People who build one of our grills into an outdoor counter keep asking for somewhere to do the sauces and sides, so we want a built-in double side burner. Two 20 cm pots have to cook on it at the same time, with up to 20 kg on it in all. Each burner should give at least 3 kW on natural gas and simmer at 1.2 kW or less. It has to stay lit in a garden breeze and light one-handed, without matches, even when the power is out. Brushing past a knob mustn't turn the gas on, and someone will wrench a knob against its end, say 3 N m. In the dark the cook must find the controls and see which burner is on. It lives outside in the rain all year. A litre boiled over has to come out at the front without tools.

It drops into our standard cut-out: 273 mm wide, 527 mm from the counter's face to the back and 216 mm deep, open at top and front. Low down at the back it's open to the cabinet, where there is a male 1/2 NPT gas pipe and a mains outlet. Stay within 360 mm of width at the front, because of the doors beside it, and within 120 mm in front of the counter. Closed up, it can stand 65 mm above the counter, so that our weather cover still fits. One fitter lowers it in, so 16 kg at most.

We'd make about 2,000 a year. It's a premium product: cost counts, but after looks and lasting outdoors. We're an ordinary appliance maker with sheet metal, tube, machining, welding and finishing in house. Outside we can get castings, forgings, pressings, extrusions, mouldings, enamel, plating, rubber, springs, glass, electronics and catalogue gas parts.

**Design reasoning**

**What the cut-out decides**

Two 20 cm pots side by side need 400 mm, and only 360 mm is allowed. The burners therefore stand one behind the other, 220 mm apart, which leaves 20 mm between the pots.

The box is 264 mm wide, 267.6 mm over its rivet heads, and 523 mm long. It hangs on a 318 mm wide rim and reaches 197 mm below the counter top. A step in the rear wall leaves room for the regulator inside the same outline.

The box, well, lid, panel, tray and grate are 304 stainless, mostly 1 mm sheet. The unit has about 1.1 m² of sheet, or 9 kg. At 1.5 mm that would grow by over 4 kg and break the 16 kg limit. Folds, flanges and pressed ribs give the stiffness instead.

**Carrying the pots**

The grate has seven 10 mm rods on three cross bars, 245 mm apart. At worst a 20 kg pot stands on two rods at mid-span: 98 N × 245 / 4 = 6,000 N mm, over a section modulus of 98 mm³, is 61 MPa. An 8 mm rod would reach 120 MPa. Cold 304 bears that, with its yield of 205 MPa, but in the flames it yields near 100 MPa. The middle bar spans the well and is 12 mm wide, for 67 MPa; at 8 mm it would reach about 100 MPa. The end bars are held up along their whole length, so 8 mm is enough for them. The bars lie on the well's rim, which lies on the box's rim and so on the counter.

The cooking well is one folded pan. It is screwed at the front only, so that it can grow backwards. Its 1 mm rear gap takes a difference of about 120 °C between pan and box. Whether the pan stays within that is to be measured; if not, the gap must grow.

**Where gas meets air**

The valves sit behind the panel on a 20 mm square manifold. Each valve carries its own jet, which blows into a venturi and a mixing tube that runs back to the burner. The alternative is a gas pipe to a jet under each burner. That puts more pressurised joints in the hot space, and the air inlets among the spills. Here the air inlets lie in front of a bulkhead, fed by vents in the panel and its end caps.

The jet is 1.6 mm, or 2.01 mm². At 1.0 kPa gas leaves at about 52 m/s; with a discharge factor of 0.87 and 38 MJ/m³ that is about 3.5 kW. Each head has 48 ports of 2.6 mm and 48 of 1.3 mm, 319 mm² together, so the load is 11 W/mm². The small row keeps the main flames alight.

A loose wind guard, 46 mm high, surrounds both burners. Secondary air rises inside it through the pan's drain slots.

**A valve that suits a leaning panel**

The dial face leans back 30 degrees so that a standing cook can read it. A catalogue valve with its outlet in line with the stem would then aim the mixing tube 30 degrees down, into the drip tray within 90 mm. We make our own valve, with a forged brass body whose nozzle lies level. The price is that we must machine, lap and leak-test it ourselves.

At off, a spring holds the stem's drive pin in a notch, and the knob must go in 2.5 mm before it turns. High lies at 90 degrees. A groove that grows shallower in the taper plug then cuts the flow until the pin meets a stop at 180. At 3 N m the pin presses on the stop with about 375 N, 8 mm from the axis. Bending where it leaves the stem is 375 × 4 / 2.65 = 570 MPa, so the pin is a hardened dowel.

**Spark and light from one stem**

A spark module fed from the outlet would fail with the power, so each valve has a piezo igniter. A cam on the stem drives it while gas already flows, and it fires just before high.

The same cam works a switch on a small LED board. The knob's pointer and the ring around it glow white at off and red at any other setting. A plug-in transformer keeps mains voltage out of the unit. The lights have no switch, because a cook would first have to find it in the dark. Foam gaskets seal the panel's windows.

**Spills, lid and front**

All twelve drain slots lie over a tray that slides out at the front. A litre stands about 9 mm deep in its 14 mm walls. A lift-off lid drops round the grate. A hinged lid would stand half a metre tall in the wind.

Two 81.5 mm bezels on 120 mm centres fit in one row across the 318 mm panel.

**How the pieces are made**

At 2,000 a year, press tools for large sheet parts are hard to pay back. Walls, panel, lid and tray are laser-cut and folded, with welded corners. The pan is turret-punched, because it has many holes and 3 mm high seats and ribs. This asks for corner reliefs and for holes clear of the bends.

Tubes are sawn, bent to a radius of two diameters and welded. Small parts come in thousands and can carry tooling:
- **Hot-forged brass:** valve bodies, burner heads and caps, with draft and machining stock on the seats.
- **Die castings:** zinc knobs, bezels and valve caps, and aluminium burner bases, with even walls.
- **Mouldings:** polycarbonate pointers and light rings, and glass-filled nylon cams.

We buy the regulator, union, igniters, electrodes, stem switches, transformer, seals and fasteners.

**Order of assembly**

1. Rivet walls, bulkhead and front rail; weld the rim.
2. Build the valves, clamp them on the manifold, leak-test, and slide the gas train in from the front.
3. Lower in the mixing tubes, then the pan; screw down the burners.
4. Fit the panel, bezels, light rings and knobs.
5. Add regulator, guard, grate, tray and lid.

**Check against the brief**

- **Cut-out:** met; 267.6 × 523 × 197 mm.
- **Front width:** met; 320.8 mm over the end screws.
- **Reach in front:** met; 100.5 mm, at the knobs.
- **Height above the counter:** met; 59 mm at the handle. The price is only 18 mm under the bar, room for fingertips.
- **Mass:** estimated at 14.7 kg, but about 16 kg with the changes still to be made, which leaves nothing below the limit; to be weighed. If it's over, the lid, grate and tray must go in after the box.
- **Two 20 cm pots:** met; 220 mm between centres.
- **20 kg on the grate:** met by calculation, at 61 MPa in the rods and 67 MPa in the middle bar, where 304 in the flames yields near 100 MPa; sag when hot is to be tested.
- **3 kW or more:** 3.5 kW by calculation; to be tested.
- **Simmer:** estimated at 1.0 kW; to be tested. Low is cut into the plug for natural gas and can't be trimmed.
- **Breeze:** staying lit is to be tested; shutting the gas when a flame blows out is missed. There is no flame-failure device, so gas keeps flowing. Each valve needs a thermocouple-held magnet that shuts the gas, and a knob that springs back once let go instead of staying in, at the price of a new valve and a few seconds' hold when lighting.
- **Lighting without power:** met in principle; reliability to be tested. A flick of the knob in under half a second can outrun the gas and must be repeated.
- **Accidental turning:** met; the knob must first go in 2.5 mm, against 9 to 15 N.
- **3 N m on a knob:** the pin holds by calculation, at 570 MPa where hardened 420 stainless yields above 1,000 MPa; the whole stem and stop are to be tested.
- **Seen in the dark:** met with mains power, when the dials glow all the time; missed in a power cut, when they go dark. The 12 V supply needs a backup battery, yet to be sized.
- **Rain:** to be spray-tested. Gaskets seal the dial windows, but each stem runs in an open bore that only the knob and a collar shield. Resistance to years of corrosion isn't shown: the thickness of the nickel under the zinc's chrome and a coating for the LED boards must be specified, then salt-spray tested.
- **A litre of spill:** met; the tray pulls right out.
- **Gas connection:** thread met; the regulator has a female 1/2 NPT port. A rigid supply pipe can't be turned into it, so a 1/2 NPT union, female to the pipe and male to the regulator, comes loose in the box.
- **Cost:** not costed.

Nothing stops a cook from lighting a burner with the lid on. A shut-off valve in the inlet pipe, pressed closed by the lid, must prevent it; its place and pressure loss are to be worked out.

**Changes still to be made**

The model that follows doesn't yet have the flame-failure device, the lid's shut-off valve or the backup battery. All three hold up its release; together they may weigh 1.2 kg. The nickel's thickness and the LED boards' coating must also be specified before release. The loose union isn't drawn or listed there either, but doesn't hold it up.

design.py (build123d, millimetres) builds the pieces and their assembly, and ends with product, the parts list, where each made piece names the folder of its shop programs. Its other words: bodies: what moves as one, the first standing still; joins: how the copies of a body hold; joints: a tree, each at 0 in the pose drawn; stops: copies that meet at the end of a range; followers: pushed along until they touch; springs: their two ends; cables: drawn only; order: each copy with the way it comes from, and how far; show: about six seconds of the product at work; stands: false if it is held, hung or bolted down; mounted: what a wall, door or bench holds; carries: the load of its use; yearly: how many are made in a year; spec: the ratings, loads, sizes and flows of such a product. Part 1 of 2:

FILE: design.py
"""Built-in double side burner for natural gas: 2 x 3.5 kW, piezo ignition, lit knobs."""
from math import acos, asin, degrees, radians, tan

from build123d import *


# Sheet and box. y = 0 is the counter's face.
T, BEND_R = 1, 1
FOLD, LAP = T + BEND_R, T + 0.2
WIDTH, RIM_Z = 318, 198
BOX_W, BOX_L, BACK_Y, RIM_END = 264, 523, 507, 533
INSIDE = BOX_W / 2 - T
STEP_Y, STEP_Z = 420, 120  # recess for the regulator
EAR, LIP, TRAY_RAIL, SIDE_PLAY = 16, 8, 15, 1
JAMB_Y, JAMB_FOOT, JAMB_TOP, JAMB_R, JAMB_LEG = -20, 3, 180, 7, 18  # each wall's front channel
RAIL_Y, RAIL_Z, BULKHEAD_Y, BULKHEAD_Z, TRAY_LEAD = 18, 150, 50, 28, 7
PAN_W, PAN_L, PAN_Z, PAN_RIMS = 2 * (INSIDE - SIDE_PLAY), BACK_Y - RAIL_Y - SIDE_PLAY, 157, (11, 5)
PAN_Y, PAN_SCREW_X, PAN_SCREW_Z = RAIL_Y + PAN_L / 2, 100, 180
EMBOSS_H, SEAT_D, RIBS, RIB_PITCH, RIB_L, RIB_W = 3, 102, 3, 216, 200, 4  # burner seats and ribs in the pan
VENT_COLUMNS, VENT_ROWS, VENT_PITCH, VENT_Z = 7, 2, 15, 140  # in the rear wall
DRAIN_X, DRAIN_Y, DRAINS, DRAIN_PITCH, DRAIN_L, DRAIN_W = 75, 80, 3, 48, 40, 10  # in the pan
RIVET_HOLE, M3_HOLE, M4_HOLE, M4_WIDE_HOLE, CLINCH_HOLE, JACK_HOLE = 3.2, 3.4, 4.5, 5.5, 5.4, 8.2
PIPE_HOLE, NIPPLE_HOLE, MIXER_HOLE, MIXER_NOTCH = 30, 27, 23, (16, 10)
RIVETS = {"rail": [(RAIL_Y - EAR / 2, z) for z in (162, 185)],  # (y, z)
          "bulkhead": [(BULKHEAD_Y + EAR / 2, z) for z in (40, 135)],
          "rear": [(STEP_Y - EAR / 2, z) for z in (40, 100)] + [(BACK_Y + EAR / 2, z) for z in (135, 182)]}
PITCH = {3: 0.5, 4: 0.7, 6: 0.75}

# Control panel
TILT, UNDER_SLOPE = 30, 45
CREASE_Y, CREASE_Z, PANEL_Z = -30, 139, 16
UNDER_L, FACE_L, NOSE_R, CHIN_R = 50.5, 116, 25, 35
SLOT_L, SLOT_W, SLOT_PITCH, SLOTS, SLOT_UP = 20, 4.4, 30, 9, 6
TAB_X, TAB_W = 3 * SLOT_PITCH, 14
PANEL_RETURN, TAB_ROOT, TAB_ARM_W = 28, 4, 44
END_SCREWS = [(-10, 35), (-10, 165)]  # (y, z), through each end cap into its wall
END_VENT_AT, END_VENTS, END_VENT_PITCH, END_VENT_L = (-41, 55), 3, 14, 36
KNOB_X, KNOB_DROP = 60, 51
WINDOW_D, TIE_X, GASKET_D, GASKET_T = 30, 22, 36, 2.4  # light window, tie screws and gasket behind each knob

# Lid, handle, tray
LID_W, LID_L, LID_H, LID_Y = 298, 510, 28, 262
BAR_D, BAR_Z, BAR_CHAMFER, POST_D = 12, 24, 1, 10
HEM, BAR_L, POST_PITCH, BAR_THREAD = 8, 200, 160, 7.2
TRAY_W, TRAY_H, TRAY_FRONT = 258, 14, -40
TRAY_L = STEP_Y - T - TRAY_FRONT
PULL_W, PULL_TOP, PULL_REACH, PULL_R = 316, 29, 36, 10

# Grate and wind guard
ROD_D, ROD_L, RODS, ROD_PITCH = 10, 498, 7, 36  # the grate's ends locate the lid
CROSS_W, MIDDLE_W = 8, 12  # end bars and feet; the middle bar spans the well
CROSS_L, CROSS_H, CROSS_PITCH, GRATE_Z = 286, 10, (ROD_L - CROSS_W) / 2, RIM_Z + T
FOOT_X, FOOT_L = 123, 18  # the pan leaves the hot grate 2 mm a side to grow
GUARD_W, GUARD_L, GUARD_H, GUARD_CORNER = 180, 400, 46, 50
GUARD_TAB, GUARD_TAB_Y, GUARD_SLOT, ARCHES, ARCH_PITCH = 12, 110, (16, 2), 3, 60

# Knob, bezel and light ring: z = 0 is the panel's face
KNOB_D, KNOB_Z, KNOB_TOP, KNOB_WALL, KNOB_CHAMFER, KNOB_DRAFT = 58.4, 7.5, 36, 2, 1.2, 0.6
KNOB_RIM, HUB_D, HUB_Z, HUB_DRAFT, CLIP_T, CLIP_L, CLIP_BITE = 1.7, 14, 9, 0.5, 0.4, 14, 0.2
POINTER_W, POINTER_FROM, POINTER_Z = 2.5, 13, 21
BEZEL_D, BEZEL_BORE, BEZEL_H, BEZEL_WALL = 81.5, 63.5, 9, 1.5
BEZEL_BOSS, BEZEL_BOSS_H = 6.4, 3.1  # the screws clamp these, and hold the light ring on its gasket
BEARING_BORE, BEARING_D, BEARING_Z = 8.15, 11.5, 5.5  # the stem's outer bearing in the light ring

# Valve: z = 0 is the body's face, the stem points to +z, the manifold lies at +y
VALVE_DEPTH, PUSH, HIGH, LOW = 27, 3, 90, 180
CHAMBER_D, CHAMBER_Z, TAPER_D, TAPER, SEAT_Z = 19.4, -4, 14, 1 / 6, -28
ROOM_D, ROOM_Z, PORT_Z, INLET_D = 8, -31, -21, 4.5
NOZZLE_Z, NOZZLE_D, NOZZLE_L, NOZZLE_BORE, NOZZLE_THREAD = -30.5, 12, 33, 5.2, 10
PAD_Y, SADDLE_PITCH, SADDLE_THREAD, PILOT_D, PILOT_H = 20, 27, 12.2, 6.5, 1.2
FENCE_H, FENCE_GAP = 4, 20.2  # two shoulders square the valve on the manifold
SEAL_SEAT_D, SEAL_SEAT_H = 11.2, 1.15  # squeezes an 8 x 1.5 O-ring by 23 %
CAP_SCREW_X, CAP_THREAD, FORGE_STOCK = 14, 6, 1
BARREL_D, BARREL_END, EAR_W, EAR_L, EAR_Z, PAD_W, FORGE_DRAFT = 24, -35, 11.5, 13.5, -4.5, 15, 3.5
COLLAR_D, COLLAR_Z, PLUG_END, SPRING_Z, PLUG_BORE, PLUG_BORE_L = 13, 2.2, -27, -14.5, 5, 8.5
PORT_D, PORT_ANGLE, LAP_STOCK = 4, 77, 0.05  # gas flows from 32 degrees on, and fills the burner before the spark
GROOVE_W, GROOVE_R, GROOVE_OFFSET, GROOVE_FROM, GROOVE_TO = 1.5, 4.4, 1.3, 66, 210  # meters 3.5 down to 1 kW; no low-flame screw
STEM_BORE, STEM_D, STEM_FOOT, STEM_TOP, STEM_FLAT, STEM_CHAMFER = 8, 7.94, -3, 52, 2.5, 0.3
FLAT_Z = VALVE_DEPTH + HUB_Z
PIN_D, PIN_HOLE, PIN_L, PIN_Z, PIN_REACH, PIN_SLOT = 3, 2.98, 12, 1, 9, 3.3
SPRING_WIRE, SPRING_D, SPRING_COILS, SPRING_FREE = 0.8, 7, 6, 15
CAP_W, CAP_L, CAP_Y, CAP_T, CAP_HUB, CAP_BOSS, CAP_BORE = 34, 60, -5, 3, 6.5, 3.5, 8.3
BOARD_Z, BOARD_T, M3_THREAD, TIE_THREAD = 19, 1.6, 7.2, 9.2
CAM_Z, CAM_T, CAM_R, CAM_NOSE, CAM_OVERRUN, CAM_BORE = 10.5, 8, 12, 6, 5, 8.1
RISE_FROM, RISE_TO = 36, 102  # knob angles; the spark comes at 87 degrees
CAM_LIFT, PIEZO_TRAVEL, SWITCH_LIFT, SWITCH_TRAVEL = 4.3, 5, 1.5, 2.2  # the igniter trips at 3.5, the switch at 0.8
CAM_PIN_D, CAM_PIN_L, CAM_PIN_Z, CAM_PIN_ANGLE = 2, 18, 5, -45
BOARD_W, BOARD_L, BOARD_Y, BOARD_HOLE = 32, 60, 4, 14
BOARD_SCREWS = [(-12, -20), (12, 20)]
PIEZO_SCREWS, PIEZO_Z, PIEZO_END = [(-9.5, -30), (9.5, -30)], 13, -45
SWITCH_Y, SWITCH_Z, SWITCH_PINS = CAM_R + CAM_LIFT + 5, 14, (-5.08, 0, 5.08)
PLUG_X, PLUG_Y = (-10, -2), 30  # the board's two harness sockets
JET_D, JET_L, ORIFICE_BORE, CONE_D, TIP_D = 1.6, 2.5, 3.2, 7, 4  # the jet passes 3.5 kW at 1.0 kPa
ORIFICE_THREAD, ORIFICE_ROOT, ORIFICE_RELIEF = 6, 4.9, 1.5  # M6 x 0.75
ORIFICE_HEX, ORIFICE_SHANK, ORIFICE_HEAD, ORIFICE_TIP = 8, 8, 3.5, 6

# Manifold and inlet
MANIFOLD, MANIFOLD_WALL, MANIFOLD_R, PLATE_T, FEED_HOLE = 20, 1.5, 2, 2, PILOT_D + 0.3
MANIFOLD_L = 2 * (INSIDE - SIDE_PLAY - PLATE_T)
PLATE_H, PLATE_BACK, PLATE_FOOT, PLATE_SCREW_X, PLATE_SCREW_PITCH, SADDLE_T = 44, 19, 27, 147, 28, 4
PIPE_X, PIPE_D, PIPE_WALL, PIPE_DROP = 100, 14, 1.5, 36
NIPPLE_Y, NIPPLE_HEX, NECK_D, NECK_L, NIPPLE_HEX_L, NIPPLE_L = 405, 22, 17, 10, 16, 45  # the hexagon stands out for a spanner
SOCKET_D, SOCKET_L = PIPE_D + 0.2, 6
NPT_D, NPT_ROOT, NPT_PITCH, NPT_RELIEF, NPT_GRIP, REGULATOR_L = 21.3, 17.81, 1.814, 4, 13, 70  # 1/2-14 NPT; the root's diameter at the end
NPT_DEPTH, NPT_TAPER = 0.8 * NPT_PITCH, 1 / 16
JACK_X, JACK_Z, LEAD_X, LEAD_Z, GROMMET_HOLE = 110, 36, 25, 45, 10
WIRE_TIES_Y, WIRE_ROOM = (320, 140), 2  # the 12 V wires are tied under the pipe, clear of the tray

# Mixers and burners
VENTURI_D, VENTURI_BODY, VENTURI_L, VENTURI_SEAT, VENTURI_GRIP = 20, 36, 54, 13, 12
AIR_D, AIR_Z, THROAT_D, THROAT_FROM, THROAT_TO, DIFFUSER_D = 11, 19, 10, 25, 32, 14
SHUTTER_T, SHUTTER_L, SHUTTER_Z, SHUTTER_SCREW_Z, SHUTTER_TURN, SHUTTER_GAP, SHUTTER_PLAY = 0.8, 24, 22.5, 29.5, 60, 10, 0.1
SHUTTER_R = (VENTURI_D + SHUTTER_PLAY) / 2
TUBE_D, TUBE_WALL, TUBE_JOG, TUBE_TOP = 18, 1, 55, PAN_Z + EMBOSS_H + 6
VENTURI_SPIGOT, TUBE_HOLE = TUBE_D - 2 * TUBE_WALL - 0.2, TUBE_D + 1
BURNER_Y, BURNER_SCREW_X, FLANGE_T = (152, 372), 20, 3
BASE_D, BASE_H, BASE_WALL, SPIGOT_H = 110, 8, 2, 2.5
HEAD_D, HEAD_BORE, HEAD_H, HEAD_DRAFT, HEAD_CHAMFER, PORTS = 74, 58, 13, 5, 0.6, 48
HEAD_SEAT, HEAD_SEAT_H = 62, 3  # only this end goes over the base's spigot
PORT_ROWS = [(2.6, 8.3, 0), (1.3, 4.5, 0.5)]  # drill, height, stagger
BURNER_CAP_D, BURNER_CAP_EDGE, BURNER_CAP_H, BURNER_CAP_SPIGOT, SEAT_PLAY = 80, 4.5, 6.5, 2, 0.4
ELECTRODE_Y, ELECTRODE_D, ELECTRODE_HOLE, SPARK_GAP = -45, 6.5, 9.5, 4

# Frames on the panel and along the gas path
UNDERSIDE = Pos(0, CREASE_Y, CREASE_Z) * Rot(90 + UNDER_SLOPE, 0, 0)
FACE = Pos(0, CREASE_Y, CREASE_Z) * Rot(90 - TILT, 0, 0)
DIALS = FACE * Pos(0, -KNOB_DROP)
VALVE_ROW = DIALS * Pos(0, 0, -VALVE_DEPTH)
NOZZLE = Pos(0, 0, NOZZLE_Z) * Rot(180 + TILT, 0, 0)
MANIFOLD_AT = VALVE_ROW * Pos(0, PAD_Y + MANIFOLD / 2, PORT_Z)
PIPE_START = (MANIFOLD_AT * Pos(PIPE_X, 0, -MANIFOLD / 2)).position
PIPE_KNEE = (MANIFOLD_AT * Pos(PIPE_X, 0, -MANIFOLD / 2 - PIPE_DROP)).position
TUBE_START = (VALVE_ROW * NOZZLE * Pos(0, 0, NOZZLE_L - VENTURI_GRIP + VENTURI_BODY)).position
SIDES = (-1, 1)
TO_REAR = Rot(-90, 0, 0)
TAB_SCREW_AT = [UNDERSIDE * Pos(s * TAB_X, SLOT_UP) for s in SIDES]
PAN_SCREW_AT = [Pos(s * PAN_SCREW_X, RAIL_Y + T, PAN_SCREW_Z) * TO_REAR for s in SIDES]
CAM_PIN_AT = Pos(0, 0, CAM_PIN_Z) * Rot(0, 0, CAM_PIN_ANGLE) * Rot(0, 90, 0)
PORT_AT = Pos(0, 0, PORT_Z) * Rot(0, 0, -PORT_ANGLE) * Rot(-90, 0, 0)
GROOVE_AT = Pos(0, 0, PORT_Z) * Rot(0, 0, 90 - GROOVE_TO) * Pos(GROOVE_OFFSET, 0)
UP = (Align.CENTER, Align.CENTER, Align.MIN)
DOWN = (Align.CENTER, Align.CENTER, Align.MAX)
CUT = Mode.SUBTRACT


def yz(frame, y, z=0):
    at = (frame * Pos(0, y, z)).position
    return at.Y, at.Z


def sheet_section(points, large, t):
    """A bent sheet that lies left of a line of corner points; large: corner number to its radius on that line."""
    line = [Vector(p) for p in points]
    lefts = [Vector(0, 0, 1).cross(b - a).normalized() for a, b in zip(line, line[1:])]
    beside = [p + (a + b) * t / (1 + a.dot(b)) for p, a, b in zip(line, lefts[:1] + lefts, lefts + lefts[-1:])]
    with BuildSketch() as section:
        Polygon(*line, *reversed(beside), align=None)
        for i, (a, b) in enumerate(zip(lefts, lefts[1:]), 1):
            radius, step = (2 * t, -t) if a.cross(b).Z > 0 else (t, t)
            fillet(section.vertices().sort_by_distance(line[i])[0], large.get(i, radius))
            fillet(section.vertices().sort_by_distance(beside[i])[0], large.get(i, radius) + step)
    return section.sketch


def folded(plane, points, start, end, large={}, t=T):
    """That section, between two offsets of a plane."""
    with BuildPart() as sheet:
        with BuildSketch(plane.offset(start)):
            add(sheet_section(points, large, t))
        extrude(amount=end - start)
    return sheet.part


def ears(y, way, z0, z1):
    """A cross wall whose side flanges point along way * y."""
    points = [(-way * INSIDE, y + way * EAR), (-way * INSIDE, y), (way * INSIDE, y), (way * INSIDE, y + way * EAR)]
    return folded(Plane.XY, points, z0, z1)


def folded_pan(w, l, h, rims=(0, 0)):
    """Four walls bent up from a floor; the corners are welded shut and ground. rims: flanges on the sides and the ends."""
    with BuildPart() as pan:
        for plane, across, along, lap, rim in ((Plane.XZ, w / 2, l / 2, LAP, rims[0]), (Plane.YZ, l / 2, w / 2, 0, rims[1])):
            add(folded(plane, [(-across, h / 2), (-across, 0), (across, 0), (across, h / 2)], FOLD - along, along - FOLD))
            wall = folded(plane, [(across, FOLD), (across, h)] + [(across + rim, h)] * (rim > 0), lap - along, along - lap)
            with PolarLocations(0, 2):
                add(wall)
    return pan.part


def turned(*points, corners={}):
    """A solid of revolution about z from (radius, z) points; corners: point number to fillet radius."""
    with BuildPart() as body:
        with BuildSketch(Plane.XZ) as profile:
            with BuildLine():
                Polyline(*points, close=True)
            make_face()
            for i, radius in corners.items():
                fillet(profile.vertices().sort_by_distance(Vector(points[i]))[0], radius)
        revolve(axis=Axis.Z)
    return body.part


def drilled(d, depth):
    """A drill's hole, down from z = 0, with its point."""
    return turned((0, 0), (d / 2, 0), (d / 2, -depth), (0, -depth - 0.3 * d))


def tapped(d, depth):
    core, bottom = d - PITCH[d], depth + 2 * PITCH[d]
    return turned((0, 0), (d / 2, 0), (d / 2, -depth), (core / 2, -depth), (core / 2, -bottom), (0, -bottom - 0.3 * core))


def core_pin(d, depth):
    tip = d / 2 - depth * tan(radians(2.5))
    return turned((0, 0), (d / 2, 0), (tip, depth), (0, depth), corners={2: 0.6})


def rivet_holes(places):
    with BuildSketch(Plane.YZ) as holes:
        with Locations(*places):
            Circle(RIVET_HOLE / 2)
    extrude(holes.sketch, WIDTH, both=True, mode=CUT)


def bent_tube(points, d, wall):
    with BuildPart() as tube:
        with BuildLine() as path:
            FilletPolyline(*points, radius=2 * d)
        with BuildSketch(Plane(points[0], z_dir=Vector(points[1]) - Vector(points[0]))):
            Circle(d / 2)
            Circle(d / 2 - wall, mode=CUT)
        sweep(path=path.wire())
    return tube.part


# ---------------------------------------------------------------- box

def end_screws(s):
    """On the outside of side s of the panel, facing out."""
    return [Pos(s * WIDTH / 2, y, z) * Rot(0, s * 90, 0) for y, z in END_SCREWS]


def plate_screws(s):
    """On the front of side s's channel, facing forward."""
    return [Pos(s * PLATE_SCREW_X, JAMB_Y, MANIFOLD_AT.position.Z + i * PLATE_SCREW_PITCH / 2) * Rot(90, 0, 0) for i in SIDES]


def make_right_wall():
    """Its front channel carries panel and manifold, and the channel's round corner leads the tray in."""
    x, side = BOX_W / 2, WIDTH / 2 - T
    with BuildPart() as wall:
        add(folded(Plane.XZ, [(x - TRAY_RAIL, 0), (x, 0), (x, JAMB_TOP)], -BOX_L, -JAMB_Y - JAMB_R - T))
        add(folded(Plane.XZ, [(x, JAMB_TOP), (x, RIM_Z - T), (WIDTH / 2, RIM_Z - T)], -BOX_L, 0))
        add(folded(Plane.XY, [(INSIDE, 0), (INSIDE, JAMB_Y), (side, JAMB_Y), (side, JAMB_Y + JAMB_LEG)], JAMB_FOOT, JAMB_TOP, {1: JAMB_R}))
        with BuildSketch(Plane.YZ):
            with Locations((STEP_Y + BOX_L / 2, 0)):
                RectangleRounded(BOX_L, 2 * STEP_Z, 3)
        extrude(amount=WIDTH, mode=CUT)
        with Locations(*end_screws(1), *plate_screws(1)):  # for M4 clinch nuts
            Cylinder(CLINCH_HOLE / 2, 6 * T, mode=CUT)
        rivet_holes(sum(RIVETS.values(), []))
    return wall.part


def make_left_wall():
    with BuildPart() as wall:
        add(make_right_wall().mirror(Plane.YZ))
    return wall.part


def make_rear_wall():
    back, half = BACK_Y + T, INSIDE - FOLD
    section = [(STEP_Y, FOLD), (STEP_Y, STEP_Z), (back, STEP_Z), (back, RIM_Z - T), (RIM_END, RIM_Z - T)]
    with BuildPart() as wall:
        add(folded(Plane.YZ, section, -half, half))
        add(ears(STEP_Y, -1, BULKHEAD_Z, STEP_Z - 2 * FOLD))
        add(ears(BACK_Y, 1, STEP_Z + 2 * FOLD, RIM_Z - 2 * FOLD))
        with BuildSketch(Plane.XY.offset(RIM_Z)):  # fills the rim between and behind the side walls
            with Locations((0, RIM_END)):
                Rectangle(WIDTH, RIM_END - BOX_L, align=(Align.CENTER, Align.MAX))
                Rectangle(2 * INSIDE, RIM_END - back - FOLD, align=(Align.CENTER, Align.MAX))
        extrude(amount=-T)
        with BuildSketch(Plane.XZ):
            with Locations((0, VENT_Z)), GridLocations(SLOT_PITCH, VENT_PITCH, VENT_COLUMNS, VENT_ROWS):
                SlotOverall(SLOT_L, SLOT_W)
            with Locations((PIPE_X, PIPE_KNEE.Z)):  # steadies the nipple
                Circle(NIPPLE_HOLE / 2)
            with Locations((JACK_X, JACK_Z)):
                Circle(JACK_HOLE / 2)
        extrude(amount=-BOX_L, mode=CUT)
        rivet_holes(RIVETS["rear"])
    return wall.part


def make_front_rail():
    half = INSIDE - FOLD
    tip, root = yz(UNDERSIDE, 2 * SLOT_UP, -T), yz(UNDERSIDE, -TAB_ROOT, -T)
    with BuildPart() as rail:
        add(folded(Plane.YZ, [(RAIL_Y, RAIL_Z), (RAIL_Y, RIM_Z), (0, RIM_Z), (0, RIM_Z - LIP)], -half, half))
        add(ears(RAIL_Y, -1, RAIL_Z, RIM_Z - 2 * FOLD))
        with Locations((0, RAIL_Y / 2, RIM_Z)):
            Box(2 * INSIDE, RAIL_Y - 2 * FOLD, T, align=DOWN)
        for x in (-TAB_X, TAB_X):
            add(folded(Plane.YZ, [tip, root, (RAIL_Y, root[1]), (RAIL_Y, RAIL_Z)], x - TAB_W / 2, x + TAB_W / 2))
            add(folded(Plane.YZ, [(root[0] + FOLD, root[1]), (RAIL_Y, root[1]), (RAIL_Y, RAIL_Z)], x - TAB_ARM_W / 2, x + TAB_ARM_W / 2))
        with Locations(*TAB_SCREW_AT, *PAN_SCREW_AT):  # for M4 clinch nuts
            Cylinder(CLINCH_HOLE / 2, 6 * T, mode=CUT)
        rivet_holes(RIVETS["rail"])
    return rail.part


def make_bulkhead():
    """Its sloping lower lip holds the drawn tray level, and its keyholes hold the mixers."""
    y, low = BULKHEAD_Y, T + TRAY_H + SIDE_PLAY
    lip = [(y, BULKHEAD_Z - T), (y, low + TRAY_LEAD), (y + TRAY_LEAD, low)]
    with BuildPart() as wall:
        add(ears(y, 1, BULKHEAD_Z, PAN_Z - SIDE_PLAY))
        add(folded(Plane.YZ, [(y, BULKHEAD_Z), lip[0]], FOLD - INSIDE, INSIDE - FOLD))
        add(folded(Plane.YZ, lip, T / 2 - INSIDE, INSIDE - T / 2))
        with BuildSketch(Plane.XZ):
            with Locations((KNOB_X, TUBE_START.Z)):
                Circle(MIXER_HOLE / 2)
                RectangleRounded(*MIXER_NOTCH, 2, align=(Align.MAX, Align.CENTER))  # passes the shutter's screw
            mirror(about=Plane.YZ)
            with Locations((PIPE_X, PIPE_KNEE.Z)):
                Circle(PIPE_HOLE / 2)
            with Locations((-LEAD_X, LEAD_Z), (LEAD_X, LEAD_Z), (JACK_X, JACK_Z)):
                Circle(GROMMET_HOLE / 2)
        extrude(amount=-BOX_L, mode=CUT)
        rivet_holes(RIVETS["bulkhead"])
    return wall.part

def top_pan_plain():
    """Folded and pierced, without its embosses."""
    with BuildPart() as pan:
        add(folded_pan(PAN_W, PAN_L, RIM_Z - PAN_Z, PAN_RIMS))
        with BuildSketch():
            with Locations((0, -DRAIN_Y), (0, DRAIN_Y)), GridLocations(2 * DRAIN_X, DRAIN_PITCH, 2, DRAINS):  # secondary air up, spills down
                SlotOverall(DRAIN_L, DRAIN_W, rotation=90)
            with GridLocations(GUARD_W - T, 2 * GUARD_TAB_Y, 2, 2):
                SlotOverall(*GUARD_SLOT, rotation=90)
        extrude(amount=T, mode=CUT)
        with Locations((0, -PAN_Y, -PAN_Z)), Locations(*PAN_SCREW_AT):
            Cylinder(M4_WIDE_HOLE / 2, 4 * T, mode=CUT)
    return pan.part

def make_top_pan():
    """The cooking well. It hangs on the rim, is screwed at its front only so that it can grow, and drains into the tray."""
    burners = [(0, y - PAN_Y) for y in BURNER_Y]
    with BuildPart() as pan:
        add(top_pan_plain())
        for z, mode in ((T, Mode.ADD), (0, CUT)):  # the seats lift burners and electrodes above spills
            with BuildSketch(Plane.XY.offset(z)):
                with Locations(*burners):
                    Circle(SEAT_D / 2 + EMBOSS_H)
                with GridLocations(0, RIB_PITCH, 1, RIBS):
                    SlotOverall(RIB_L + 2 * EMBOSS_H, RIB_W + 2 * EMBOSS_H)
            extrude(amount=EMBOSS_H, taper=45, mode=mode)
        with Locations(*burners):
            Hole(TUBE_HOLE / 2)
            with GridLocations(2 * BURNER_SCREW_X, 0, 2, 1):
                Hole(M3_HOLE / 2)
            with Locations((0, ELECTRODE_Y)):
                Hole(ELECTRODE_HOLE / 2)
    return pan.part


def panel_section():
    """Corner points of the panel's outer face, and the large radii of nose and chin."""
    chin = yz(FACE, -FACE_L)
    heel = chin[0] + (chin[1] - PANEL_Z) * tan(radians(TILT))
    points = [(0, RIM_Z - LIP), (0, RIM_Z), yz(UNDERSIDE, UNDER_L), (CREASE_Y, CREASE_Z), chin,
              (heel, PANEL_Z), (heel + PANEL_RETURN, PANEL_Z)]
    return points, {2: NOSE_R, 4: CHIN_R}


def make_control_panel():
    points, large = panel_section()
    with BuildPart() as panel:
        add(folded(Plane.YZ, points, -WIDTH / 2, WIDTH / 2, large))
        with BuildSketch(Plane(UNDERSIDE * Pos(0, SLOT_UP))):
            with GridLocations(SLOT_PITCH, 0, SLOTS, 1):
                SlotOverall(SLOT_L, SLOT_W)
        extrude(amount=-T, mode=CUT)
        with BuildSketch(Plane(DIALS)):
            with GridLocations(2 * KNOB_X, 0, 2, 1):
                Circle(WINDOW_D / 2)
                with GridLocations(2 * TIE_X, 0, 2, 1):
                    Circle(M4_WIDE_HOLE / 2)
        extrude(amount=-T, mode=CUT)
    return panel.part


def make_end_cap():
    points, large = panel_section()
    with BuildPart() as cap:
        with BuildSketch(Plane.YZ) as side:
            Polygon(*points[1:-1], (0, PANEL_Z), align=None)
            for i, radius in {1: FOLD, 3: BEND_R, 5: FOLD, **large}.items():
                fillet(side.vertices().sort_by_distance(Vector(points[i]))[0], radius)
            offset(amount=-T, kind=Kind.INTERSECTION)
            with Locations(END_VENT_AT), GridLocations(0, END_VENT_PITCH, 1, END_VENTS):
                SlotOverall(END_VENT_L, SLOT_W, mode=CUT)
            with Locations(*END_SCREWS):
                Circle(M4_WIDE_HOLE / 2, mode=CUT)
        extrude(amount=T / 2, both=True)
    return cap.part


# ---------------------------------------------------------------- loose pieces

def make_lid():
    """Drawn open side up."""
    with BuildPart() as lid:
        add(folded_pan(LID_W, LID_L, LID_H - FOLD))
        with Locations((0, 0, LID_H)), GridLocations(LID_W - T, 0, 2, 1):
            Box(T, LID_L - 2 * LAP, FOLD, align=DOWN)
        with BuildSketch(Plane.YZ):  # hems, front and rear
            with Locations((LID_L / 2 - FOLD, LID_H - FOLD)):
                Circle(FOLD)
                Circle(BEND_R, mode=CUT)
                Rectangle(2 * FOLD, FOLD, align=(Align.CENTER, Align.MAX), mode=CUT)
            with Locations((LID_L / 2 - 2 * FOLD, LID_H - FOLD)):
                Rectangle(T, HEM - FOLD, align=(Align.MIN, Align.MAX))
            mirror(about=Plane.YZ)
        extrude(amount=LID_W / 2 - LAP, both=True)
        with GridLocations(0, POST_PITCH, 1, 2):
            Hole(M4_HOLE / 2)
    return lid.part


def make_handle_bar():
    with BuildPart() as bar:
        Cylinder(BAR_D / 2, BAR_L)
        chamfer(bar.edges().filter_by(GeomType.CIRCLE), BAR_CHAMFER)
        with Locations(*[Pos(0, BAR_D / 2, z) * Rot(-90, 0, 0) for z in (-POST_PITCH / 2, POST_PITCH / 2)]):
            add(tapped(4, BAR_THREAD), mode=CUT)
    return bar.part


def make_handle_post():
    with BuildPart() as post:
        Cylinder(POST_D / 2, BAR_Z, align=UP)
        Hole(M4_HOLE / 2)
        with Locations((0, 0, BAR_Z)):  # coped to the bar
            Cylinder(BAR_D / 2, BAR_D, rotation=(90, 0, 0), mode=CUT)
    return post.part


def make_drip_tray():
    """Its raked rear end rides up onto the rails; the corners are welded shut."""
    w, l, h = TRAY_W / 2, TRAY_L / 2, TRAY_H
    heel = l - h + T
    front, rear = [(-l, h), (-l, FOLD)], [(heel + FOLD, FOLD), (l, h - T)]
    with BuildPart() as tray:
        add(folded(Plane.YZ, [front[0], (-l, 0), (heel, 0), rear[1]], FOLD - w, w - FOLD))
        add(folded(Plane.XZ, [(-w, h), (-w, 0), (w, 0), (w, h)], T - heel, l - FOLD))
        for end in (front, rear):
            add(folded(Plane.YZ, end, LAP - w, w - LAP))
        with BuildSketch(Plane.YZ.offset(-w), Plane.YZ.offset(w - T)):
            Polygon(*front, *rear, (l, h), align=None)
        extrude(amount=T)
    return tray.part


def make_tray_pull():
    top = T + TRAY_H
    with BuildPart() as pull:
        add(folded(Plane.YZ, [(0, FOLD), (0, top), (-PULL_TOP, top), (-PULL_REACH, 0.5)], -PULL_W / 2, PULL_W / 2, {2: PULL_R + T}))
    return pull.part


def make_grate_rod():
    with BuildPart() as rod:
        Cylinder(ROD_D / 2, ROD_L, rotation=(90, 0, 0))
    return rod.part


def make_grate_bar():
    """Lies along the pan's rim, front or rear."""
    with BuildPart() as bar:
        Box(CROSS_L, CROSS_W, CROSS_H)
    return bar.part


def make_middle_bar():
    """Spans the pan from rim to rim."""
    with BuildPart() as bar:
        Box(CROSS_L, MIDDLE_W, CROSS_H)
    return bar.part


def make_grate_foot():
    """Hangs in a corner of the pan and locates the grate."""
    with BuildPart() as foot:
        Cylinder(CROSS_W / 2, FOOT_L, align=DOWN)
    return foot.part


def make_wind_guard():
    """One half of the ring."""
    x, y, c = GUARD_W / 2, GUARD_L / 2, GUARD_CORNER
    with BuildPart() as guard:
        add(folded(Plane.XY, [(0, -y), (x - c, -y), (x, c - y), (x, y - c), (x - c, y), (0, y)], 0, GUARD_H))
        with BuildSketch(Plane.YZ.offset(x)):
            with GridLocations(2 * GUARD_TAB_Y, 0, 2, 1):  # tabs that stand in the pan
                RectangleRounded(GUARD_TAB, GUARD_TAB, 2)
        extrude(amount=-T)
        with BuildSketch(Plane.YZ.offset(x)):
            with Locations((0, GUARD_H)):  # clears the grate's middle bar
                RectangleRounded(2 * ROD_D, 2 * ROD_D, 2)
            with GridLocations(ARCH_PITCH, 0, ARCHES, 1):  # lets spills through
                SlotOverall(DRAIN_L, DRAIN_W)
        extrude(amount=-T, mode=CUT)
    return guard.part


# ---------------------------------------------------------------- manifold

def make_manifold():
    with BuildPart() as tube:
        with BuildSketch(Plane.YZ):
            RectangleRounded(MANIFOLD, MANIFOLD, MANIFOLD_R)
            offset(amount=-MANIFOLD_WALL, mode=CUT)
        extrude(amount=MANIFOLD_L / 2, both=True)
        with BuildSketch(Plane.XZ):
            with GridLocations(2 * KNOB_X, 0, 2, 1):
                Circle(FEED_HOLE / 2)
        extrude(amount=MANIFOLD, mode=CUT)
        with Locations((PIPE_X, 0)):
            Cylinder(PIPE_D / 2 - PIPE_WALL, MANIFOLD, align=DOWN, mode=CUT)
    return tube.part


def make_manifold_plate():
    """Shuts the tube's end at x = 0; its foot lies on the front of the wall's channel."""
    y = JAMB_Y - PLATE_T - MANIFOLD_AT.position.Y
    with BuildPart() as plate:
        add(folded(Plane.XY, [(0, PLATE_BACK), (0, y), (PLATE_FOOT, y)], -PLATE_H / 2, PLATE_H / 2, t=PLATE_T))
        with Locations(Plane.XZ), Locations((PLATE_SCREW_X - MANIFOLD_L / 2, 0)), GridLocations(0, PLATE_SCREW_PITCH, 1, 2):
            Hole(M4_WIDE_HOLE / 2)
    return plate.part


def pipe_path():
    knee = PIPE_KNEE - PIPE_START
    return [(0, 0, 0), tuple(knee), (0, NIPPLE_Y + SOCKET_L - PIPE_START.Y, knee.Z)]


def make_inlet_pipe():
    return bent_tube(pipe_path(), PIPE_D, PIPE_WALL)


def npt_crest():
    """(diameter, z) from the thread's end: its chamfer, and its taper up to the pipe's size."""
    crest = NPT_ROOT + 2 * NPT_DEPTH
    return [(NPT_ROOT, 0), (crest + NPT_DEPTH * NPT_TAPER, -NPT_DEPTH), (NPT_D, (crest - NPT_D) / NPT_TAPER)]


def make_inlet_nipple():
    shoulder, root = NECK_L + NIPPLE_HEX_L, NPT_ROOT / 2
    with BuildPart() as nipple:
        with BuildSketch(Plane.XY.offset(NECK_L)):
            RegularPolygon(NIPPLE_HEX / 2, 6, major_radius=False)
        extrude(amount=NIPPLE_HEX_L)
        Cylinder(NECK_D / 2, NECK_L, align=UP)
        add(turned((0, shoulder), (root, shoulder), (root, shoulder + NPT_RELIEF), (NPT_D / 2, shoulder + NPT_RELIEF),
                   *[(d / 2, NIPPLE_L + z) for d, z in reversed(npt_crest())], (0, NIPPLE_L)))
        Hole(PIPE_D / 2 - PIPE_WALL)
        Cylinder(SOCKET_D / 2, SOCKET_L, align=UP, mode=CUT)
    return nipple.part


def make_saddle():
    with BuildPart() as saddle:
        with BuildSketch():
            RectangleRounded(14, SADDLE_PITCH + 13, 4)
            with GridLocations(0, SADDLE_PITCH, 1, 2):
                Circle(M4_HOLE / 2, mode=CUT)
        extrude(amount=SADDLE_T)
    return saddle.part


# ---------------------------------------------------------------- valve

def taper_r(z):
    return (TAPER_D + (z - CHAMBER_Z) * TAPER) / 2


def stem_section(play):
    with BuildSketch() as section:
        Circle(STEM_BORE / 2 + play)
        split(bisect_by=Plane.XZ.offset(-STEM_FLAT - play))
    return section.sketch


def valve_forging():
    """Parted on x = 0, with stock on face, pad and nozzle."""
    s, r, end = FORGE_STOCK, NOZZLE_D / 2, NOZZLE_L + FORGE_STOCK
    with BuildPart() as body:
        with BuildSketch(Plane.YZ):  # ears for the cap
            with Locations((0, EAR_Z)):
                RectangleRounded(EAR_W, EAR_L, 2.5)
        extrude(amount=CAP_SCREW_X + 5, taper=FORGE_DRAFT)
        with BuildSketch(Plane.YZ):  # pad for the manifold
            with Locations((PAD_Y + FENCE_H + s, PORT_Z - 0.25)):
                RectangleRounded(PAD_Y + FENCE_H + s / 2, SADDLE_PITCH + 10, 2, align=(Align.MAX, Align.CENTER))
        extrude(amount=PAD_W / 2, taper=FORGE_DRAFT)
        mirror(about=Plane.YZ)
        with Locations(Rot(0, 0, -90)):  # barrel
            add(turned((0, 2 * s), (2, 2 * s), (BARREL_D / 2, s - 0.5), (BARREL_D / 2 - 3, BARREL_END), (2, BARREL_END - 0.6),
                       (0, BARREL_END - 0.6), corners={3: 6}))
        with Locations(NOZZLE * Rot(0, 0, 90)):
            add(turned((0, 0), (r, 0), (r, end), (1, end + 0.4), (0, end + 0.4), corners={2: 1}))
    return body.part


def make_valve_body():
    with BuildPart() as body:
        add(valve_forging())
        split(bisect_by=Plane.XY, keep=Keep.BOTTOM)
        split(bisect_by=Plane.XZ.offset(-PAD_Y - FENCE_H), keep=Keep.TOP)
        add(turned((0, 0), (CHAMBER_D / 2, 0), (CHAMBER_D / 2, CHAMBER_Z), (taper_r(CHAMBER_Z), CHAMBER_Z),
                   (taper_r(SEAT_Z), SEAT_Z), (0, SEAT_Z)), mode=CUT)
        add(drilled(ROOM_D, -ROOM_Z), mode=CUT)
        with GridLocations(2 * CAP_SCREW_X, 0, 2, 1):
            add(tapped(3, CAP_THREAD), mode=CUT)
        with Locations(Pos(0, PAD_Y, PORT_Z) * Rot(-90, 0, 0)):
            Box(2 * PAD_W, FENCE_GAP, FENCE_H, align=UP, mode=CUT)
            Cylinder(SEAL_SEAT_D / 2, SEAL_SEAT_H, align=DOWN, mode=CUT)
            with Locations((0, 0, PILOT_H)):  # enters the manifold and centres the seal on its hole
                Cylinder(PILOT_D / 2, PILOT_H + SEAL_SEAT_H, align=DOWN)
                Cylinder(INLET_D / 2, PAD_Y, align=DOWN, mode=CUT)
            with Locations((0, 0, FENCE_H)), GridLocations(0, SADDLE_PITCH, 1, 2):
                add(tapped(4, SADDLE_THREAD), mode=CUT)
        with Locations(NOZZLE * Pos(0, 0, NOZZLE_L)):
            Cylinder(NOZZLE_D / 2 + 1, 3, align=UP, mode=CUT)
            add(drilled(NOZZLE_BORE, NOZZLE_L), mode=CUT)
            Cylinder(ORIFICE_THREAD / 2, NOZZLE_THREAD, align=DOWN, mode=CUT)
    return body.part


def make_valve_plug():
    """Its port passes the inlet, then a groove that grows shallower toward low. Taper and seat are lapped last, and greased."""
    with BuildPart() as plug:
        add(turned((0, COLLAR_Z), (COLLAR_D / 2, COLLAR_Z), (COLLAR_D / 2, CHAMBER_Z), (taper_r(CHAMBER_Z), CHAMBER_Z),
                   (taper_r(PLUG_END), PLUG_END), (0, PLUG_END)))
        with Locations((0, 0, SPRING_Z)):
            Cylinder(STEM_BORE / 2, COLLAR_Z - SPRING_Z, align=UP, mode=CUT)
        with Locations(Pos(0, 0, PLUG_END) * Rot(180, 0, 0)):
            add(drilled(PLUG_BORE, PLUG_BORE_L), mode=CUT)
        with Locations((0, COLLAR_D / 2, PIN_Z - PIN_D / 2 - PUSH)):  # the drive pin's slot
            Box(PIN_SLOT, COLLAR_D, COLLAR_D, align=UP, mode=CUT)
        with Locations(PORT_AT):
            Cylinder(PORT_D / 2, TAPER_D, align=UP, mode=CUT)
        with BuildSketch(Plane(GROOVE_AT * Rot(90, 0, 0))):
            with Locations((GROOVE_R + PORT_D / 2, 0)):
                SlotOverall(PORT_D, GROOVE_W)
        revolve(axis=Axis(GROOVE_AT), revolution_arc=GROOVE_TO - GROOVE_FROM, mode=CUT)
    return plug.part


def make_valve_stem():
    """Runs in the plug and in the light ring, 33 mm apart; its end is a standard 8 mm D-stem."""
    with BuildPart() as stem:
        with Locations((0, 0, FLAT_Z)):
            Cylinder(STEM_D / 2, FLAT_Z - STEM_FOOT, align=DOWN)
            Cylinder(STEM_BORE / 2, STEM_TOP - FLAT_Z, align=UP)
        chamfer([stem.edges().sort_by(Axis.Z)[end] for end in (0, -1)], STEM_CHAMFER)
        with Locations(Pos(0, 0, CAM_Z) * CAM_PIN_AT):
            Hole(CAM_PIN_D / 2)
        with Locations((0, STEM_FLAT + STEM_D / 2, FLAT_Z)):
            Box(STEM_D, STEM_D, STEM_TOP, align=UP, mode=CUT)
        with Locations(Pos(0, 0, PIN_Z) * Rot(90, 0, 0)):
            Hole(PIN_HOLE / 2)
    return stem.part


def make_valve_spring():
    """Seats the plug, and lifts the drive pin into the off notch."""
    with BuildPart() as spring:
        with BuildSketch():
            Circle(SPRING_D / 2)
            Circle(SPRING_D / 2 - SPRING_WIRE, mode=CUT)
        extrude(amount=STEM_FOOT - SPRING_Z)
    return spring.part


def valve_cap_casting():
    """Locks the stem at off, stops it at low, and carries igniter, board and bezel."""
    top, recess, roof = VALVE_DEPTH - T, COLLAR_D / 2 + 0.3, COLLAR_Z + 0.5
    with BuildPart() as cap:
        with BuildSketch() as plate:
            with Locations((0, CAP_Y)):
                RectangleRounded(CAP_W, CAP_L, 5)
            SlotOverall(2 * TIE_X + 12, 12)
            fillet(plate.vertices().sort_by_distance((0, 0))[:4], 2)
        extrude(amount=CAP_T, taper=2)
        add(turned((0, 0), (10.9, 0), (10.7, 4.6), (6.6, 4.6), (6.5, CAP_HUB), (0, CAP_HUB), corners={2: 0.5, 3: 0.5}))
        with GridLocations(2 * TIE_X, 0, 2, 1):
            Cone(4.4, 4, top, align=UP)
            add(core_pin(4.4, 12), mode=CUT)
            with Locations((0, 0, top)):
                Cone(1.1, 1.4, 8, align=DOWN, mode=CUT)
        with Locations(*BOARD_SCREWS):
            Cone(3.3, 3, BOARD_Z, align=UP)
            add(core_pin(3.2, 7), mode=CUT)
        with Locations(*PIEZO_SCREWS):
            Cone(3, 3.15, CAP_BOSS, align=DOWN)
        with BuildSketch():  # its ends stop the pin at off and at low
            Circle(CHAMBER_D / 2 - 0.15)
            Circle(recess + 0.1, mode=CUT)
            split(bisect_by=Plane.YZ.offset(PIN_SLOT / 2))
        extrude(amount=-PUSH, taper=1.7)
        add(turned((0, 0), (recess, 0), (recess, roof), (0, roof), corners={2: 0.4}), mode=CUT)  # keeps the plug in
        with BuildSketch(Plane.XZ):  # the off notch
            RectangleRounded(PIN_SLOT, 2 * PIN_Z + PIN_D, 0.4)
        extrude(amount=-PIN_REACH - 0.5, mode=CUT)
        Cone(3.7, 3.4, CAP_HUB, align=UP, mode=CUT)
        with GridLocations(2 * CAP_SCREW_X, 0, 2, 1):
            Hole(M3_HOLE / 2)
    return cap.part


def make_valve_cap():
    with BuildPart() as cap:
        add(valve_cap_casting())
        Hole(CAP_BORE / 2)
        with Locations((0, 0, VALVE_DEPTH - T)), GridLocations(2 * TIE_X, 0, 2, 1):
            add(tapped(4, TIE_THREAD), mode=CUT)
        with Locations((0, 0, BOARD_Z)), Locations(*BOARD_SCREWS):
            add(tapped(3, M3_THREAD), mode=CUT)
        with Locations(*PIEZO_SCREWS):
            Hole(1.5)
    return cap.part

def cam_moulding():
    """A slow ramp fires the igniter at high and then dwells, so that it can't turn the knob; at off the tail presses the switch."""
    def at(r, angle):
        return Vector(r, 0).rotate(Axis.Z, angle)
    reach = CAM_R + CAM_LIFT - CAM_NOSE
    flank = degrees(acos((CAM_R - CAM_NOSE) / reach))
    foot, crest, tail = 270 - RISE_FROM, 270 - RISE_TO, 270 - LOW - CAM_OVERRUN
    with BuildPart() as cam:
        with BuildSketch() as outline:
            with BuildLine():
                dwell = CenterArc((0, 0), CAM_R + CAM_LIFT, tail, crest - tail)
                base = CenterArc((0, 0), CAM_R, foot, 360 + tail - flank - foot)
                ThreePointArc(dwell @ 1, at(CAM_R + CAM_LIFT / 2, (foot + crest) / 2), base @ 0)
                corner = CenterArc(at(reach, tail), CAM_NOSE, tail, -flank)
                Line(corner @ 1, base @ 1)
            make_face()
            for kink in (dwell @ 1, base @ 0):
                fillet(outline.vertices().sort_by_distance(kink)[0], CAM_NOSE)
        extrude(amount=CAM_T, taper=0.6)
        with BuildSketch(Plane.XY.offset(CAM_T)):  # cored to an even wall
            offset(outline.sketch, -2.2)
            Circle(STEM_BORE / 2 + 2, mode=CUT)
        extrude(amount=2 - CAM_T, taper=1, mode=CUT)
        fillet(cam.faces().filter_by(Plane.XY).sort_by(Axis.Z)[1].edges(), 0.5)
        Hole(CAM_BORE / 2)
    return cam.part


def make_cam():
    with BuildPart() as cam:
        add(cam_moulding())
        with Locations(CAM_PIN_AT * Pos(0, 0, CAM_R)):
            Cylinder(CAM_PIN_D / 2, CAM_PIN_L + 1, align=DOWN, mode=CUT)
    return cam.part

def make_orifice():
    r, root = ORIFICE_THREAD / 2, ORIFICE_ROOT / 2
    with BuildPart() as jet:
        with BuildSketch():
            RegularPolygon(ORIFICE_HEX / 2, 6, major_radius=False)
        extrude(amount=ORIFICE_HEAD)
        add(turned((0, -ORIFICE_SHANK), (root, -ORIFICE_SHANK), (r, r - root - ORIFICE_SHANK), (r, -ORIFICE_RELIEF),
                   (root, -ORIFICE_RELIEF), (root, 0), (0, 0)))
        add(turned((0, ORIFICE_HEAD), (CONE_D / 2, ORIFICE_HEAD), (TIP_D / 2, ORIFICE_TIP), (0, ORIFICE_TIP)))
        with Locations(Pos(0, 0, -ORIFICE_SHANK) * Rot(180, 0, 0)):
            add(drilled(ORIFICE_BORE, ORIFICE_SHANK + ORIFICE_TIP - JET_L), mode=CUT)
        Hole(JET_D / 2)
    return jet.part


# ---------------------------------------------------------------- mixers and burners

def make_venturi():
    r, spigot = VENTURI_D / 2, VENTURI_SPIGOT / 2
    with BuildPart() as venturi:
        add(turned((VENTURI_SEAT / 2, 0), (r, 0), (r, VENTURI_BODY), (spigot, VENTURI_BODY), (spigot, VENTURI_L),
                   (DIFFUSER_D / 2, VENTURI_L), (THROAT_D / 2, THROAT_TO), (THROAT_D / 2, THROAT_FROM + 0.3 * (VENTURI_SEAT - THROAT_D)),
                   (VENTURI_SEAT / 2, THROAT_FROM)))
        with Locations(Pos(0, 0, AIR_Z) * Rot(0, 90, 0)):
            Hole(AIR_D / 2)
        with Locations(Pos(0, 0, SHUTTER_SCREW_Z) * Rot(90, 0, 0)):
            Cylinder(2, VENTURI_D, align=UP, mode=CUT)
    return venturi.part


def shutter_openings():
    """Middle angle, arc, height and width of the screw's slot and the two windows."""
    slot, window = SHUTTER_TURN + 2 * degrees(asin(2 / SHUTTER_R)), 2 * degrees(asin(AIR_D / VENTURI_D))
    return [(270, slot, SHUTTER_SCREW_Z, M4_HOLE), *[(angle + SHUTTER_TURN / 2, window, AIR_Z, AIR_D) for angle in (0, 180)]]


def make_air_shutter():
    """Turns on the venturi from wide open to nearly shut; it is drawn half way."""
    with BuildPart() as shutter:
        for i, (middle, arc, z, width) in enumerate([(270, 360 - SHUTTER_GAP, SHUTTER_Z, SHUTTER_L), *shutter_openings()]):
            with BuildSketch(Plane.XZ.rotated((0, 0, middle - arc / 2))):
                with Locations((SHUTTER_R + SHUTTER_T / 2, z)):
                    Rectangle(2 * SHUTTER_T if i else SHUTTER_T, width)
            revolve(axis=Axis.Z, revolution_arc=arc, mode=CUT if i else Mode.ADD)
    return shutter.part


def mixer_path(n):
    """From valve n (0 is the left one) inward and up to its burner."""
    x, y = KNOB_X * (1 - 2 * n), BURNER_Y[n] - TUBE_START.Y
    return [(0, 0, 0), (0, y - TUBE_JOG, 0), (x, y, 0), (x, y, TUBE_TOP - TUBE_START.Z)]


def make_short_tube():
    return bent_tube(mixer_path(0), TUBE_D, TUBE_WALL)


def make_long_tube():
    return bent_tube(mixer_path(1), TUBE_D, TUBE_WALL)


def tube_flange_blank():
    with BuildPart() as flange:
        with BuildSketch():
            SlotOverall(2 * BURNER_SCREW_X + 16, TUBE_D + 12)
            Circle(TUBE_D / 2 + 0.15, mode=CUT)
        extrude(amount=FLANGE_T)
    return flange.part


def make_tube_flange():
    with BuildPart() as flange:
        add(tube_flange_blank())
        with GridLocations(2 * BURNER_SCREW_X, 0, 2, 1):
            Hole(1.5)  # M3
    return flange.part


def make_burner_base():
    r, w, top = BASE_D / 2, BASE_WALL, BASE_H + SPIGOT_H
    bore, spigot = TUBE_D / 2 + 0.2, (HEAD_SEAT - SEAT_PLAY) / 2
    with BuildPart() as base:
        add(turned((bore, 0), (bore + w, 0), (bore + w + 0.5, BASE_H - w), (r - w - 1.2, BASE_H - w), (r - w, 0), (r, 0),
                   (r - 1.6, BASE_H), (spigot, BASE_H), (spigot - 0.2, top), (spigot - w, top), (spigot - w - 0.3, BASE_H),
                   (bore + 0.5, BASE_H), corners={2: 1, 3: 1, 6: 2, 7: 0.5, 10: 1, 11: 1}))
        with GridLocations(2 * BURNER_SCREW_X, 0, 2, 1):
            add(turned((0, 0), (3.8, 0), (4.2, BASE_H - w), (6, BASE_H - w), (6, BASE_H - 1), (0, BASE_H - 1), corners={2: 0.8}))
            Cone(M3_HOLE / 2, M3_HOLE / 2 + 0.4, BASE_H, align=UP, mode=CUT)
        with Locations((0, ELECTRODE_Y)):
            Hole(ELECTRODE_D / 2 + 0.15)
    return base.part


def head_r(z):
    return HEAD_D / 2 - z * tan(radians(HEAD_DRAFT))


def head_forging():
    """With stock on both seats and in the bore."""
    s, bore, top = FORGE_STOCK, HEAD_BORE / 2 - FORGE_STOCK, HEAD_H + FORGE_STOCK
    return turned((bore - 1.3, -s), (head_r(-s), -s), (head_r(top), top), (bore, top), corners={2: 0.8, 3: 0.8})


def make_burner_head():
    with BuildPart() as head:
        add(turned((HEAD_BORE / 2, 0), (head_r(0), 0), (head_r(HEAD_H), HEAD_H), (HEAD_BORE / 2, HEAD_H)))
        Cylinder(HEAD_SEAT / 2, HEAD_SEAT_H, align=UP, mode=CUT)
        chamfer(head.faces().sort_by(Axis.Z)[0].inner_wires().edges(), HEAD_CHAMFER)
        for d, z, stagger in PORT_ROWS:
            with PolarLocations(HEAD_D / 2, PORTS, 360 / PORTS * stagger), Locations((0, 0, z)):
                Cylinder(d / 2, 2 * (HEAD_D - HEAD_BORE), rotation=(0, 90, 0), mode=CUT)
    return head.part


def burner_cap_blank(stock=0):
    """As forged, the seat and the spigot carry stock."""
    r, spigot, low = BURNER_CAP_D / 2, (HEAD_BORE - SEAT_PLAY) / 2 + stock, -BURNER_CAP_SPIGOT - stock
    return turned((0, BURNER_CAP_H), (r / 3, BURNER_CAP_H), (r - 0.3, BURNER_CAP_EDGE), (r, -stock), (spigot + stock / 4, -stock),
                  (spigot, low), (HEAD_BORE / 2 - 4, low), (HEAD_BORE / 2 - 6, 1), (r / 3, BURNER_CAP_H - 3), (0, BURNER_CAP_H - 3), corners={1: 30, 2: 1.5, 7: 3})


def make_burner_cap():
    with BuildPart() as cap:
        add(burner_cap_blank())
    return cap.part


# ---------------------------------------------------------------- knobs and lights

def knob_r(z):
    return KNOB_D / 2 - (z - KNOB_Z) * tan(radians(KNOB_DRAFT))


def make_knob():
    """Pushes onto the stem over a spring clip, and pulls off."""
    ceiling, edge, seat = KNOB_TOP - KNOB_WALL, KNOB_TOP - KNOB_CHAMFER, STEM_TOP - VALVE_DEPTH
    with BuildPart() as knob:
        add(turned((0, KNOB_TOP), (knob_r(edge) - KNOB_CHAMFER, KNOB_TOP), (knob_r(edge), edge), (KNOB_D / 2, KNOB_Z),
                   (KNOB_D / 2 - KNOB_RIM, KNOB_Z), (KNOB_D / 2 - 2.4, ceiling), (0, ceiling), corners={5: 0.6}))
        with BuildSketch(Plane.XY.offset(ceiling)):  # hub
            Circle(HUB_D / 2)
        extrude(amount=HUB_Z - ceiling, taper=1.1)
        fillet(knob.faces().filter_by(Plane.XY).sort_by(Axis.Z)[-2].inner_wires().edges(), 0.5)
        with BuildSketch(Plane.XY.offset(HUB_Z)):  # the flat carries the torque, the floor the push
            add(stem_section(CLIP_T))
        extrude(amount=seat - HUB_Z, taper=HUB_DRAFT, mode=CUT)
        with Locations((0, 0, seat)):
            add(core_pin(5, ceiling - seat), mode=CUT)
        with Locations((0, POINTER_FROM + KNOB_D / 2, ceiling)):
            Box(POINTER_W + 0.25, KNOB_D, KNOB_WALL, align=UP, mode=CUT)
    return knob.part


def make_pointer():
    ceiling, edge = KNOB_TOP - KNOB_WALL, KNOB_TOP - KNOB_CHAMFER
    r, inner = knob_r(edge), KNOB_D / 2 - 3.2
    with BuildPart() as pointer:
        with BuildSketch(Plane.YZ):
            Polygon((POINTER_FROM, POINTER_Z), (inner, POINTER_Z), (inner, ceiling), (r, ceiling), (r, edge),
                    (r - KNOB_CHAMFER, KNOB_TOP), (POINTER_FROM, KNOB_TOP), align=None)
        extrude(amount=POINTER_W / 2, both=True)
    return pointer.part


def make_bezel():
    r, bore, w, window = BEZEL_D / 2, BEZEL_BORE / 2, BEZEL_WALL, GASKET_D / 2 + 0.3
    with BuildPart() as bezel:
        add(turned((window, 0), (bore + w - 0.3, 0), (bore + w + 0.3, BEZEL_H - 2.6), (r - w - 0.3, 0.6), (r - w - 0.2, 0), (r, 0),
                   (r - 0.1, 1.2), (bore + 1.2, BEZEL_H), (bore, BEZEL_H), (bore - 0.3, w), (window, w), corners={2: 0.6, 6: 1, 7: 1, 9: 0.4}))
        with GridLocations(2 * TIE_X, 0, 2, 1):
            Cylinder(BEZEL_BOSS / 2, BEZEL_BOSS_H, align=UP)
            Hole(2.15)
    return bezel.part


def make_light_ring():
    """Shuts the panel's window. Its collar bears the stem and sheds rain."""
    r, w, bore, collar = BEZEL_BORE / 2 - 0.15, BEZEL_WALL, BEARING_BORE / 2, BEARING_D / 2
    with BuildPart() as ring:
        add(turned((bore, w), (r - 0.6, w), (r, BEZEL_H), (r - 1.3, BEZEL_H), (r - 1.6, 2 * w), (collar + 0.1, 2 * w),
                   (collar, BEARING_Z), (bore, BEARING_Z), corners={4: 0.5, 5: 0.5}))
        with GridLocations(2 * TIE_X, 0, 2, 1):
            Hole(BEZEL_BOSS / 2 + 0.1)
    return ring.part


def make_window_gasket():
    """Closed-cell foam, squeezed between panel and light ring to the bezel's floor."""
    with BuildPart() as gasket:
        Cylinder(GASKET_D / 2, GASKET_T)
        Hole(WINDOW_D / 2)
    return gasket.part


def make_led_board():
    with BuildPart() as board:
        with BuildSketch():
            with Locations((0, BOARD_Y)):
                Rectangle(BOARD_W, BOARD_L)
            Circle(BOARD_HOLE / 2, mode=CUT)
            with Locations(*BOARD_SCREWS):
                Circle(1.6, mode=CUT)
            with Locations(*[(x, SWITCH_Y) for x in SWITCH_PINS]):
                Circle(0.6, mode=CUT)
        extrude(amount=BOARD_T)
    return board.part


# ---------------------------------------------------------------- bought parts

def screw(d, length, head_d, head_h, cross=True):
    with BuildPart() as part:
        add(turned((0, head_h), (head_d / 2, head_h), (head_d / 2, 0), (d / 2, 0), (d / 2, -length), (0, -length),
                   corners={1: head_h * 0.65 if cross else 0.4}))
        with BuildSketch(Plane.XY.offset(head_h)):
            if cross:
                Rectangle(d, d / 4)
                Rectangle(d / 4, d)
            else:
                RegularPolygon(0.35 * d, 6, major_radius=False)
        extrude(amount=-0.6 * head_h, mode=CUT)
    return part.part


def nut(d, flats, h):
    with BuildPart() as part:
        with BuildSketch():
            RegularPolygon(flats / 2, 6, major_radius=False)
            Circle(d / 2, mode=CUT)
        extrude(amount=h)
    return part.part
